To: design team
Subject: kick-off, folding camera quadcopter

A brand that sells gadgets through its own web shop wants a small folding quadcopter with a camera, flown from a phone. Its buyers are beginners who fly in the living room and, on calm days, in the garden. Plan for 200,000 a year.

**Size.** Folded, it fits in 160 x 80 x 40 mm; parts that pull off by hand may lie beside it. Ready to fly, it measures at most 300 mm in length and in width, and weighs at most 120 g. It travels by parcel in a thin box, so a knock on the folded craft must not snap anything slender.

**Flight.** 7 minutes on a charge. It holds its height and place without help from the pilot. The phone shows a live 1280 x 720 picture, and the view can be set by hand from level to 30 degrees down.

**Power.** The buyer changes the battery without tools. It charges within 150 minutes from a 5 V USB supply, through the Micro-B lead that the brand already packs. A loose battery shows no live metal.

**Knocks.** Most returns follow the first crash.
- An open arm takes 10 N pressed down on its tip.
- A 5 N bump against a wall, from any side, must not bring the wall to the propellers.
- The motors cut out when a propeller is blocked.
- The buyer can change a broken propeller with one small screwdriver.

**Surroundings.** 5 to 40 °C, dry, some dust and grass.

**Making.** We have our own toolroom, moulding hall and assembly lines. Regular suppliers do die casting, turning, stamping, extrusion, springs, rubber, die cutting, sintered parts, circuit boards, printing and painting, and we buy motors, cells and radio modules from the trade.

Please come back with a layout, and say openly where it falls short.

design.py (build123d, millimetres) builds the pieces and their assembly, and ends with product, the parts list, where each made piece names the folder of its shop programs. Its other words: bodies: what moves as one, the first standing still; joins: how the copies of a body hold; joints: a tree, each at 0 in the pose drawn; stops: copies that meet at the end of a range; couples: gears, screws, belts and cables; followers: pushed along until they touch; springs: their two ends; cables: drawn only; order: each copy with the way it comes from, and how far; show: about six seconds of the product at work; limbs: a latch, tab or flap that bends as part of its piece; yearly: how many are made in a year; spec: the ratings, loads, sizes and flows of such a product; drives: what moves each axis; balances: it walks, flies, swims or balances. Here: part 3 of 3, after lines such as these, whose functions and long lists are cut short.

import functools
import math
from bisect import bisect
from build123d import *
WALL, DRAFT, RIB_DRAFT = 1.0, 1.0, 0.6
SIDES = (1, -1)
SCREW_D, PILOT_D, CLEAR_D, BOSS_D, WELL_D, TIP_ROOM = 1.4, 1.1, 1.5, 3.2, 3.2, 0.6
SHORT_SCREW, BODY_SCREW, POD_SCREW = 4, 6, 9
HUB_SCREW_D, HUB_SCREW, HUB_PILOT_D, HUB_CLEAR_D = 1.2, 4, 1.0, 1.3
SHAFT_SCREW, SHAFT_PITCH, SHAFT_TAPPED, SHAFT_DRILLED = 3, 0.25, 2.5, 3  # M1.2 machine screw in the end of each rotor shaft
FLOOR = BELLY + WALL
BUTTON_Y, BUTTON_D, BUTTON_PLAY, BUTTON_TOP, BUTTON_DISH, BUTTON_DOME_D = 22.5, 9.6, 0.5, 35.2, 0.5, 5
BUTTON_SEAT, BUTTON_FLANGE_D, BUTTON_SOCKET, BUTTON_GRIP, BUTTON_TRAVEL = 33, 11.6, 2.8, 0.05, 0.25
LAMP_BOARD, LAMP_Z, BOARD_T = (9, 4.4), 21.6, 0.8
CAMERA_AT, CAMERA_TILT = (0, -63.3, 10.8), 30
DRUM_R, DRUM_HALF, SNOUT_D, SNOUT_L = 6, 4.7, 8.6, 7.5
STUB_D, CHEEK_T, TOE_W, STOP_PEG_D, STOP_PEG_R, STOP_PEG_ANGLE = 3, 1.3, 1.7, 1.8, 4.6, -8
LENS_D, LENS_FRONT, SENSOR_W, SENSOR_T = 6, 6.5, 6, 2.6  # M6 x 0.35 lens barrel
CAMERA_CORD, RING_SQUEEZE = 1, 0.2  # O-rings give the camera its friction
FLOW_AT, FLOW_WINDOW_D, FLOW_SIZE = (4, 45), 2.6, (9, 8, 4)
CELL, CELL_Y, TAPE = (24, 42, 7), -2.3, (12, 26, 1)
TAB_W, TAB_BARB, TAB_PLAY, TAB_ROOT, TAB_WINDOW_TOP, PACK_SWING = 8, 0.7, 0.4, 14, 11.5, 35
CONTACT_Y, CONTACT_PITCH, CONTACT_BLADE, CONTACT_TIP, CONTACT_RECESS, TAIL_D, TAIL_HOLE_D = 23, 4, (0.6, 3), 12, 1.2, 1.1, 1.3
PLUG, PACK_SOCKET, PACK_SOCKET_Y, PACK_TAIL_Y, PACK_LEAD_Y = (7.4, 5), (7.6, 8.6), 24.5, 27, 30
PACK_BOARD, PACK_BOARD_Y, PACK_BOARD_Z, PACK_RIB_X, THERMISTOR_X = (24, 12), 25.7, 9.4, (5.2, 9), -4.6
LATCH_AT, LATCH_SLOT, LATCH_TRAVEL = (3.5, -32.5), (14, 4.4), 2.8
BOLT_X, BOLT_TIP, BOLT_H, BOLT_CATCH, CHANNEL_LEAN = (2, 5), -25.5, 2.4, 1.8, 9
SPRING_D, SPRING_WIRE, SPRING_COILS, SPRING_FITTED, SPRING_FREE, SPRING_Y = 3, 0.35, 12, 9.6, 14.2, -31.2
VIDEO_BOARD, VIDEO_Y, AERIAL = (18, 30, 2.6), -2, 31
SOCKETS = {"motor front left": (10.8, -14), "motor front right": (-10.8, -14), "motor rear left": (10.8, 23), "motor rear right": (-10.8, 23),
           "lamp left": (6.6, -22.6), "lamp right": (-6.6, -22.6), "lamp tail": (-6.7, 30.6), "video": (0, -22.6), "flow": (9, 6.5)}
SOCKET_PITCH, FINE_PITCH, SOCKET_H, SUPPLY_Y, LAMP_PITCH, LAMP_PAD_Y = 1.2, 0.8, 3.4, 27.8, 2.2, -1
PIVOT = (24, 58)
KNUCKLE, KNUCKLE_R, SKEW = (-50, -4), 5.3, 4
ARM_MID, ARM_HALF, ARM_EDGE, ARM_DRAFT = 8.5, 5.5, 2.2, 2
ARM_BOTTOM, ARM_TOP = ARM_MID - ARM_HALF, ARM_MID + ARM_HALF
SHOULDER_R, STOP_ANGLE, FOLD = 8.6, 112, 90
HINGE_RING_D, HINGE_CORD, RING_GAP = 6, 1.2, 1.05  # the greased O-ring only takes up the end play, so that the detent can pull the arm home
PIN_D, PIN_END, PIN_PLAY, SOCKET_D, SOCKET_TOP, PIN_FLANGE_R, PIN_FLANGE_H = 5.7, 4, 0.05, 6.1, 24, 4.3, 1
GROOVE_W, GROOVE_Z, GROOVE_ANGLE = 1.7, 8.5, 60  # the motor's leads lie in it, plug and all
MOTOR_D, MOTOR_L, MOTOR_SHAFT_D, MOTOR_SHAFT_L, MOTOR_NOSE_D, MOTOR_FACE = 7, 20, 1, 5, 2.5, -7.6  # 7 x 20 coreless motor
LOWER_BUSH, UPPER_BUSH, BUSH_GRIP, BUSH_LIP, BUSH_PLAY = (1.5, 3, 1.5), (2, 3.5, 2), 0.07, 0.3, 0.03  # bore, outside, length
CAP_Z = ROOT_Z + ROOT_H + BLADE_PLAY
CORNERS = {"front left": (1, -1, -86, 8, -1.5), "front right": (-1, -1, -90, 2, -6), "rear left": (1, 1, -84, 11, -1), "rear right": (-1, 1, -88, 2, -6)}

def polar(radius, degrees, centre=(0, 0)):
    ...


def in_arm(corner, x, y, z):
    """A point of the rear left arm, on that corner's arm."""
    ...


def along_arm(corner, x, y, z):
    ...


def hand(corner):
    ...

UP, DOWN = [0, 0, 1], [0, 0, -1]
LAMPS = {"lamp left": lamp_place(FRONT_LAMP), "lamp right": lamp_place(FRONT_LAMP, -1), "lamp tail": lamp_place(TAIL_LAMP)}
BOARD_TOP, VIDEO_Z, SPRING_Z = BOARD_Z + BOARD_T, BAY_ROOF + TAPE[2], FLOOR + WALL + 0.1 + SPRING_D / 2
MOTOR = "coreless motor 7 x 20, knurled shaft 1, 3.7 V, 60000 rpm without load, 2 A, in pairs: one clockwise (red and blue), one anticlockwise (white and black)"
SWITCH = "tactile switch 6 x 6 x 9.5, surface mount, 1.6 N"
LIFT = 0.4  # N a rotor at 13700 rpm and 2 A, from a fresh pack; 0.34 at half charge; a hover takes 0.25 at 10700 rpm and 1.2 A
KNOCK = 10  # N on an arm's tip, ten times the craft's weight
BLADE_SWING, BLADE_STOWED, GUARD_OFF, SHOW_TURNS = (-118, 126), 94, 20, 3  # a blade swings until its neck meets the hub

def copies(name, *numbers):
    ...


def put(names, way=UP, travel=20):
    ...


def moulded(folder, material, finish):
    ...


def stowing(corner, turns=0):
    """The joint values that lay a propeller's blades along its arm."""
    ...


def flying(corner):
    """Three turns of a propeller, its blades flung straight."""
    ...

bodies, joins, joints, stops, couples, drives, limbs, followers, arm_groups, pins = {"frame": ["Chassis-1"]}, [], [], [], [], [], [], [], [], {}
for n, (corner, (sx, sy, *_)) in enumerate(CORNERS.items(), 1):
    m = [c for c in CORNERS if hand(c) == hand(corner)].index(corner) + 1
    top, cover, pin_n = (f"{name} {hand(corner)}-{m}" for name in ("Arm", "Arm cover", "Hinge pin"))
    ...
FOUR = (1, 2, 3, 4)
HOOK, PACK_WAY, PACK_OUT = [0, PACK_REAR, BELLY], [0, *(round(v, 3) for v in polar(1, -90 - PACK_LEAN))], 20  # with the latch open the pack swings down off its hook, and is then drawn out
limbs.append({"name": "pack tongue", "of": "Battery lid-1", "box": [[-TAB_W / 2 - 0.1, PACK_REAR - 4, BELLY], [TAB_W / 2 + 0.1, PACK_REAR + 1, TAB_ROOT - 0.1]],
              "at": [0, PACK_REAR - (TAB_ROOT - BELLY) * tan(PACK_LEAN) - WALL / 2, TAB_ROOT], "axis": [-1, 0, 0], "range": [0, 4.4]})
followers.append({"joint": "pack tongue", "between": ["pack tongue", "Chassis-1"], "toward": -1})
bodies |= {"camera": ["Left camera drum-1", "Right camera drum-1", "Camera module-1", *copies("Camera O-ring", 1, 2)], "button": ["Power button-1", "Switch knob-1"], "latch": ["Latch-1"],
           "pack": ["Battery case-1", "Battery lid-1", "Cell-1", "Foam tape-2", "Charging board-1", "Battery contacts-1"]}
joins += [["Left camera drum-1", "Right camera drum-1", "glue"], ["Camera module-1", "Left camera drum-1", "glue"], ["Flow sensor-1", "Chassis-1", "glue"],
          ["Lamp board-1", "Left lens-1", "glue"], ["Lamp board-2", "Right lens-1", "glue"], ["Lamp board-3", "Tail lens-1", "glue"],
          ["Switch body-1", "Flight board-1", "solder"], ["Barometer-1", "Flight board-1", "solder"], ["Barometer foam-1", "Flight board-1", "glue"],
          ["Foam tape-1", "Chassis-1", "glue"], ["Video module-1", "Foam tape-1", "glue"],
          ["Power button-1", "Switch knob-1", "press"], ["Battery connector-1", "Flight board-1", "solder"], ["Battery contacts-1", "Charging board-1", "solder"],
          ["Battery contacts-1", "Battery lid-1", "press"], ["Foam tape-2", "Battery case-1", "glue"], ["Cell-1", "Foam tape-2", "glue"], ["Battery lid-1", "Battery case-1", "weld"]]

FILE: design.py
joints += [{"name": "camera tilt", "type": "hinge", "on": "frame", "moves": "camera", "at": list(CAMERA_AT), "axis": [1, 0, 0], "range": [0, CAMERA_TILT], "holds_by": ["Camera O-ring-1", "Chassis-1"]},
           {"name": "button", "type": "slide", "on": "frame", "moves": "button", "at": [0, BUTTON_Y, BUTTON_TOP], "axis": DOWN, "range": [0, BUTTON_TRAVEL], "holds_by": ["Switch knob-1", "Switch body-1"]},
           {"name": "latch", "type": "slide", "on": "frame", "moves": "latch", "at": [*LATCH_AT, FLOOR], "axis": [-1, 0, 0], "range": [0, LATCH_TRAVEL]},
           {"name": "pack", "type": "turn-slide", "on": "frame", "moves": "pack", "at": HOOK, "axis": PACK_WAY, "about": [1, 0, 0], "range": {"slide": [0, PACK_OUT], "turn": [0, PACK_SWING]},
            "after": {"latch": LATCH_TRAVEL, "pack.turn": PACK_SWING}, "comes_out": True, "lifted": True, "holds_by": ["Latch-1", "Battery lid-1"]}]
stops += [{"joint": "camera tilt", "at": 0, "between": ["Left camera drum-1", "Chassis-1"]}, {"joint": "camera tilt", "at": CAMERA_TILT, "between": ["Left camera drum-1", "Top shell-1"]},
          *({"joint": "latch", "at": at, "between": ["Latch-1", "Chassis-1"]} for at in (0, LATCH_TRAVEL))]
springs = [{"copy": "Latch spring-1", "from": ["frame", [BOLT_X[0] - SPRING_FITTED, SPRING_Y, SPRING_Z]], "to": ["latch", [BOLT_X[0], SPRING_Y, SPRING_Z]]}]

order = [*arm_groups,
         {"group": "camera", "steps": [{"put": ["Left camera drum-1"]}, put("Camera module-1", [-1, 0, 0]), put("Right camera drum-1", [-1, 0, 0]), put("Camera O-ring-1", [1, 0, 0]), put("Camera O-ring-2", [-1, 0, 0])]},
         *({"group": lamp, "steps": [{"put": [f"{lens_name} lens-1"]}, put(f"Lamp board-{k}", [0, -1 if lens_name == "Tail" else 1, 0])]}
           for k, (lamp, lens_name) in enumerate(zip(LAMPS, ("Left", "Right", "Tail")), 1)),
         {"group": "board", "steps": [{"put": ["Flight board-1"]}, put(["Switch body-1", "Switch knob-1"]), put("Barometer-1"), put("Battery connector-1", DOWN), put("Barometer foam-1"), put("Power button-1")]},
         {"group": "charger", "steps": [{"put": ["Charging board-1"]}, put("Battery contacts-1")]},
         {"group": "pack lid", "steps": [{"put": ["Battery lid-1"]}, put("@charger", DOWN)]},
         {"group": "pack", "steps": [{"put": ["Battery case-1"]}, put("Foam tape-2"), put("Cell-1"), put("@pack lid")]},
         {"put": ["Chassis-1"]}, put(["Latch-1", "Flow sensor-1", "Foam tape-1"], travel=30), put("Latch spring-1", travel=30), put("Latch keeper-1", travel=30), put("Keeper screw-1", travel=30),
         # the camera goes in lens down, in front of its backstop, and is then turned to look ahead
         {"put": ["@camera"], "turn": {"at": list(CAMERA_AT), "axis": [1, 0, 0], "angle": 90}, "path": [[0, 0.8, 3], [0, 0, 30]]},
         # one arm at a time, half folded: its plug goes up through the socket, it is centred on the spigot, and the pin slides down beside the leads
         *(step for n, corner in enumerate(CORNERS, 1) for step in (put(f"@arm {corner}", DOWN, 25), put(pins[corner], travel=30), put(f"Arm screw-{2 * n}", DOWN))), put(copies("Foot", *FOUR), DOWN),
         *(put(f"@{lamp}") for lamp in LAMPS), put("Video module-1"), put("@board"), put(copies("Board screw", 1, 2, 3)), put("Top shell-1", travel=25),
         put([*copies("Shelf screw", *range(1, 7)), *copies("Body screw", *FOUR)], DOWN, 30),
         {**put("@pack", DOWN, PACK_OUT), "aside": {"Latch-1": [-LATCH_TRAVEL, 0, 0]}},  # its ramp pushes the bolt aside, and its tongue clicks over the floor
         *(put(f"Guard-{n}", [sides[0], 0, 0], 15) for n, sides in enumerate(CORNERS.values(), 1))]


def leads(d, colours, way):
    """Wires side by side along one way of (body, point, direction), with their pitch where they spread."""
    runs, across = [[] for _ in colours], Vector(1, 0, 0)
    for body, point, direction, *pitch in way:
        ahead = Vector(direction).normalized()
        level_side = ahead.cross(Vector(UP))
        if level_side.length > 0.3:
            across = level_side.normalized() * (-1 if runs[0] and level_side.dot(across) < 0 else 1)
        for k, run in enumerate(runs):
            aside = across * (k - (len(runs) - 1) / 2) * (pitch[0] if pitch else d + 0.05)
            run.append([body, [round(v, 2) for v in Vector(point) + aside], [round(v, 3) for v in ahead]])
    return [{"d": d, "finish": f"{colour} plastic", "through": run} for colour, run in zip(colours, runs)]


def plug(name, pitch=SOCKET_PITCH):
    """The last stretch of a way: over the flight board's parts and down into a socket."""
    x, y = SOCKETS[name]
    out, mouth = math.copysign(1, y), BOARD_TOP + SOCKET_H
    return [("frame", (x, y + out * 2.5, mouth + 2.3), (0, -out, 0), pitch), ("frame", (x, y, mouth - 0.2), DOWN, pitch), ("frame", (x, y, BOARD_TOP + 1), DOWN, pitch)]


def motor_way(corner):
    """From the motor's back, past the middle boss, up the hinge pin's groove and over the chassis wall."""
    sx, sy = CORNERS[corner][:2]
    x, y = SOCKETS[f"motor {corner}"]
    way_in, groove = polar(-1, SKEW + GROOVE_ANGLE), lambda radius, z: (*polar(radius, SKEW + GROOVE_ANGLE, KNUCKLE), z)
    in_the_arm = [((MOTOR_FACE - MOTOR_L, 2.4, ARM_MID), (-1, 0, 0)), ((-33, 2, 8.8), (-1, -0.1, 0.05)), ((-44, 1.2, 9.2), (-1, -0.1, 0.05)), (groove(3.4, 9.8), (*way_in, 0.2)),
                  (groove(0.9, 12.4), UP), (groove(0.9, SOCKET_TOP), UP)]
    in_the_body = [((-0.7, -1.3, 26.4), (-0.5, -0.85, 0.1)), ((-8.5, -13, 26.6), (-0.4, -1, 0.05))]
    return [*((f"arm {corner}", in_arm(corner, *point), along_arm(corner, *ahead)) for point, ahead in in_the_arm),
            *(("frame", (sx * (PIVOT[0] + a), sy * (PIVOT[1] + b), z), (sx * u, sy * v, w)) for (a, b, z), (u, v, w) in in_the_body),
            ("frame", (x + 0.6 * sx, y + 9 * sy, 28), (-0.15 * sx, -sy, 0.15)), *plug(f"motor {corner}")]


def lamp_way(name, *between):
    pads = LAMPS[name] * Location((0, LAMP_PAD_Y, 0))
    return [("frame", pads.position, -Plane(pads).z_dir, LAMP_PITCH), *(("frame", *step) for step in between), *plug(name, FINE_PITCH)]


def cell_way(x, *pitch):
    """From the end of the cell, under the charging board and up into its holes."""
    low, end = FLOOR + WALL + 0.6, CELL_Y + CELL[1] / 2
    return [("pack", (x, y, z), ahead, *pitch) for y, z, ahead in ((end, low + 0.3, (0, 1, 0)), (PACK_LEAD_Y - 4.2, low - 0.6, (0, 1, 0)), (PACK_LEAD_Y, PACK_BOARD_Z, UP))]


# Rails
#   VBAT  3.7 V from the 15 A cell, through its protection board, two 20 AWG leads, the charging board and the 15 A blade contacts, which stand on the two boards:
#         4 A in hover, 8.4 A at full throttle, 12.4 A while all four motors speed up
#   VSW   VBAT behind the power latch on the flight board, 0.4 A: the lamps, the converter of +3V3 and the regulator of +2V8
#   +3V3  0.3 A from a buck-boost converter, which holds it however the cell sags: video module and camera
#   +2V8  25 mA: controller, inertial sensor, barometer, current amplifier and flow sensor; a half-charged pack still gives 2.9 V at the peak
#   VUSB  5 V at the pack's own socket: the charging board gives the cell 0.28 A for 130 minutes, and reads its thermistor
# Drivers, inputs and their cables
#   each motor    a low-side MOSFET, good for over 10 A, with a flyback diode; 1.2 A in hover, 2 A at full throttle, and the controller ramps it at 3 A;
#                 two 28 AWG leads with a keyed plug, which lie in the hinge pin's groove; red or white is plus, on pin 1;
#                 seen from its shaft, the motor of an arm B turns clockwise (red and blue), that of an arm A anticlockwise (white and black)
#   three lamps   one low-side MOSFET, 15 mA each; two 32 AWG leads each, in a smaller socket that a motor's plug does not enter
#   video module  +3V3 (red), ground (black) and a serial pair, whose answer a divider brings down to 2.8 V;
#                 it feeds the camera through the flat flex, and has a quarter-wave aerial
#   flow sensor   +2V8 (red), ground (black) and the I2C pair; 32 AWG, in a smaller socket that the video module's plug does not enter
#   power button  on the flight board: one press sets the power latch; at the next the controller drops it, and the gates' pull-downs stop the motors
#   shunt         in the motors' supply: the controller weighs it against the four throttles, and cuts the motors when a blocked one draws more than is asked;
#                 the drives have no brakes or encoders
PAIR, FOUR_CORE = ("red", "black"), ("white", "yellow", "black", "red")  # the four cores lie from pin 4 to pin 1
VIDEO_FRONT = VIDEO_Y - VIDEO_BOARD[1] / 2
cables = [*(lead for corner in CORNERS for lead in leads(0.7, ("red", "blue") if hand(corner) == "B" else ("white", "black"), motor_way(corner))),
          *(lead for side, name in zip(SIDES, LAMPS) for lead in leads(0.4, PAIR, lamp_way(name, ((side * 15.6, -59.8, 22.4), (-0.12 * side, 1, 0.8)), ((side * 14.2, -53, 25), (-0.35 * side, 1, 0)),
                                                                                           ((side * 7.5, -34, 27.6), (-0.2 * side, 1, 0.15))))),
          *leads(0.4, PAIR, lamp_way("lamp tail", ((-1.5, 57, 22), (-0.3, -1, 0.25)), ((-6, 42, 27), (-0.2, -1, 0.3)))),
          *leads(0.4, FOUR_CORE, [("frame", (*FLOW_AT, FLOOR + FLOW_SIZE[2]), UP, SOCKET_PITCH), ("frame", (4.4, 44, 19), (0.05, -0.2, 1)), ("frame", (6, 34, 28), (0.1, -1, 0.2)),
                                  ("frame", (7.6, 17, 28.6), (0.15, -1, 0), FINE_PITCH), *plug("flow", FINE_PITCH)]),
          *leads(0.5, FOUR_CORE, [("frame", (6.4, VIDEO_FRONT + 1, VIDEO_Z + BOARD_T + 0.2), (0, -1, 0.05), SOCKET_PITCH), ("frame", (2.5, -29, 19), (-0.3, -1, 0), 0.7), ("frame", (0.8, -32, 23.5), UP, 0.9), *plug("video")]),
          *leads(0.3, ("orange",), [("camera", (0, CAMERA_AT[1] + SENSOR_T - 0.3, CAMERA_AT[2]), (0, 1, 0)), ("camera", (0, CAMERA_AT[1] + DRUM_R + 0.5, CAMERA_AT[2]), (0, 1, 0)),
                                    ("frame", (0, -43, 16), (0, 0.6, 1)), ("frame", (0, -34, 18), (0, 1, 0)), ("frame", (0, VIDEO_FRONT, VIDEO_Z + BOARD_T + 0.6), (0, 1, 0))]),
          *leads(1.4, PAIR[::-1], cell_way(0, CONTACT_PITCH)), *leads(0.5, ("white",), cell_way(THERMISTOR_X))]


def all_corners(values):
    return {joint: value for corner in CORNERS for joint, value in values(corner).items()}


show = [{"move": {"button": BUTTON_TRAVEL}, "seconds": 0.2}, {"move": {"button": 0}, "light": True, "seconds": 0.3},
        {"move": {**all_corners(flying), "camera tilt": CAMERA_TILT}, "light": True, "seconds": 2.6, "steady": True},
        {"move": {**{f"guard {corner}": GUARD_OFF for corner in CORNERS}, "camera tilt": 0}, "seconds": 0.6},
        {"move": all_corners(lambda corner: stowing(corner, SHOW_TURNS)), "seconds": 0.8},
        {"move": {f"fold {corner}": FOLD for corner in CORNERS}, "seconds": 1.5}]

BLACK, GLOSS = "#26262a plastic", "#18181a plastic"
product = {
    "name": "Folding pocket camera quadcopter",
    "yearly": 200000,
    "pieces": {
        "Chassis": moulded("chassis", "ABS", BLACK),
        "Top shell": moulded("top_shell", "ABS", "#38383c plastic"),
        "Power button": moulded("power_button", "ABS", "#a8aab0 plastic"),
        "Left lens": moulded("left_lens", "PC", "white plastic"),
        "Right lens": moulded("right_lens", "PC", "white plastic"),
        "Tail lens": moulded("tail_lens", "PC", "white plastic"),
        "Left camera drum": moulded("left_drum", "ABS", GLOSS),
        "Right camera drum": moulded("right_drum", "ABS", GLOSS),
        "Battery case": moulded("pack_case", "ABS", BLACK),
        "Battery lid": moulded("pack_lid", "ABS", BLACK),
        "Latch": moulded("latch", "acetal (POM)", BLACK),
        "Latch keeper": moulded("latch_keeper", "ABS", BLACK),
        "Arm A": moulded("arm_a", "ABS", GLOSS),
        "Arm B": moulded("arm_b", "ABS", GLOSS),
        "Arm cover A": moulded("arm_cover_a", "ABS", GLOSS),
        "Arm cover B": moulded("arm_cover_b", "ABS", GLOSS),
        "Hinge pin A": moulded("hinge_pin_a", "acetal (POM)", BLACK),
        "Hinge pin B": moulded("hinge_pin_b", "acetal (POM)", BLACK),
        "Foot": moulded("foot", "TPE", "black rubber"),
        "Pinion": moulded("pinion", "acetal (POM)", "white plastic"),
        "Crown gear": moulded("crown_gear", "PA6", "white plastic"),
        "Hub": moulded("hub", "PA6", "#77736a plastic"),
        "Hub cap": moulded("hub_cap", "PA6", "#77736a plastic"),
        "Blade A": moulded("blade_a", "PP", "#45454a plastic"),
        "Blade B": moulded("blade_b", "PP", "#45454a plastic"),
        "Guard": moulded("guard", "ABS", "#38383c plastic"),
        "Rotor shaft": {"folder": "rotor_shaft", "material": "stainless steel 420", "finish": "steel"},
        "Latch spring": {"folder": "latch_spring", "material": "stainless steel 304", "finish": "steel"},
        "Flight board": {"folder": "flight_board", "material": "FR4", "finish": "green"},
        "Charging board": {"folder": "pack_board", "material": "FR4", "finish": "green"},
        "Lamp board": {"folder": "lamp_board", "material": "FR4", "finish": "green"},
        "Foam tape": {"folder": "foam_tape", "material": "foam", "finish": "white foam"},
        "Motor pad": {"folder": "motor_pad", "material": "foam", "finish": "black foam"},
        "Barometer foam": {"folder": "barometer_foam", "material": "foam", "finish": "black foam"},
        "Motor can": {"bought": MOTOR, "material": "steel, nickel plated", "finish": "nickel", "grams": 3.3},
        "Motor shaft": {"bought": MOTOR, "material": "stainless steel", "finish": "steel", "grams": 0.18},
        "Switch body": {"bought": SWITCH, "material": "pa6", "finish": "black plastic", "grams": 0.25},
        "Switch knob": {"bought": SWITCH, "material": "pom", "finish": "grey plastic", "grams": 0.09},
        "Barometer": {"bought": "pressure sensor BMP280, LGA-8, 2.8 V", "material": "steel, nickel plated", "finish": "nickel", "grams": 0.01},
        "Lower bush": {"bought": "sintered bronze bush {} x {} x {}, oiled".format(*LOWER_BUSH), "material": "sintered bronze", "finish": "bronze", "grams": 0.05},
        "Upper bush": {"bought": "sintered bronze bush {} x {} x {}, oiled".format(*UPPER_BUSH), "material": "sintered bronze", "finish": "bronze", "grams": 0.085},
        "Thrust washer": {"bought": "shim washer 2.1 x 3.5 x 0.2, hardened steel", "material": "steel", "finish": "steel", "grams": 0.01},
        "Camera module": {"bought": "camera module 1280 x 720 with M6 lens and flat flex, 3.3 V 0.2 W", "material": "plastic and glass", "finish": "#101018 plastic", "grams": 0.5},
        "Flow sensor": {"bought": "optical flow sensor module with lens, I2C, 2.8 V 0.03 W", "material": "plastic and glass", "finish": "black plastic", "grams": 0.5},
        "Video module": {"bought": "Wi-Fi video module 2.4 GHz with serial link and wire aerial, 3.3 V 0.8 W", "material": "FR4", "finish": "#1d4f8a plastic", "grams": 2.2},
        "Cell": {"bought": "lithium polymer cell 702442, 3.7 V, 500 mAh, 30 C, with 15 A protection board and thermistor", "material": "cell in aluminium foil", "finish": "aluminium", "grams": 12.5},
        "Battery connector": {"bought": "battery plug for a board, 2 blades at 4 pitch, 15 A", "material": "nylon and plated brass", "finish": "black plastic", "grams": 0.6},
        "Battery contacts": {"bought": "battery socket for a board, 2 recessed spring contacts at 4 pitch, 15 A", "material": "nylon and plated brass", "finish": "black plastic", "grams": 0.5},
        "Hinge O-ring": {"bought": f"ORING {HINGE_RING_D}x{HINGE_CORD}"},
        "Camera O-ring": {"bought": f"ORING {STUB_D}x{CAMERA_CORD}"},
        "Hub screw": {"bought": f"TAPPING {HUB_SCREW_D}x{HUB_SCREW}", "finish": "nickel"},
        "Shaft screw": {"bought": f"pan head screw M{HUB_SCREW_D} x {SHAFT_SCREW}, cross recess, with locking patch", "material": "steel, nickel plated", "finish": "nickel", "grams": 0.05,
                        "threads": [{"male": True, "d": HUB_SCREW_D, "pitch": SHAFT_PITCH, "from": [0, 0, 0], "to": [0, 0, -SHAFT_SCREW]}]},
        "Pod screw": {"bought": f"TAPPING {SCREW_D}x{POD_SCREW}", "finish": "blackened steel"},
        "Body screw": {"bought": f"TAPPING {SCREW_D}x{BODY_SCREW}", "finish": "blackened steel"},
        **{f"{name} screw": {"bought": f"TAPPING {SCREW_D}x{SHORT_SCREW}", "finish": "blackened steel"} for name in ("Arm", "Shelf", "Board", "Keeper")},
    },
    "bodies": bodies, "joins": joins, "joints": joints, "stops": stops, "couples": couples, "drives": drives, "limbs": limbs, "followers": followers, "springs": springs,
    "cables": cables, "order": order, "show": show, "balances": True,
    "spec": {"size": [256, 200, 35], "grams": 101, "volts": 3.7, "watts": 15, "run_hours": 0.12,
             "loads": [{"on": "Hub-3", "newtons": LIFT, "way": UP, "at": in_arm("rear left", 0, 0, CAP_Z)},
                       {"on": "Arm B-2", "newtons": KNOCK, "way": DOWN, "at": in_arm("rear left", -3.5, 0, ARM_TOP)}]},
}
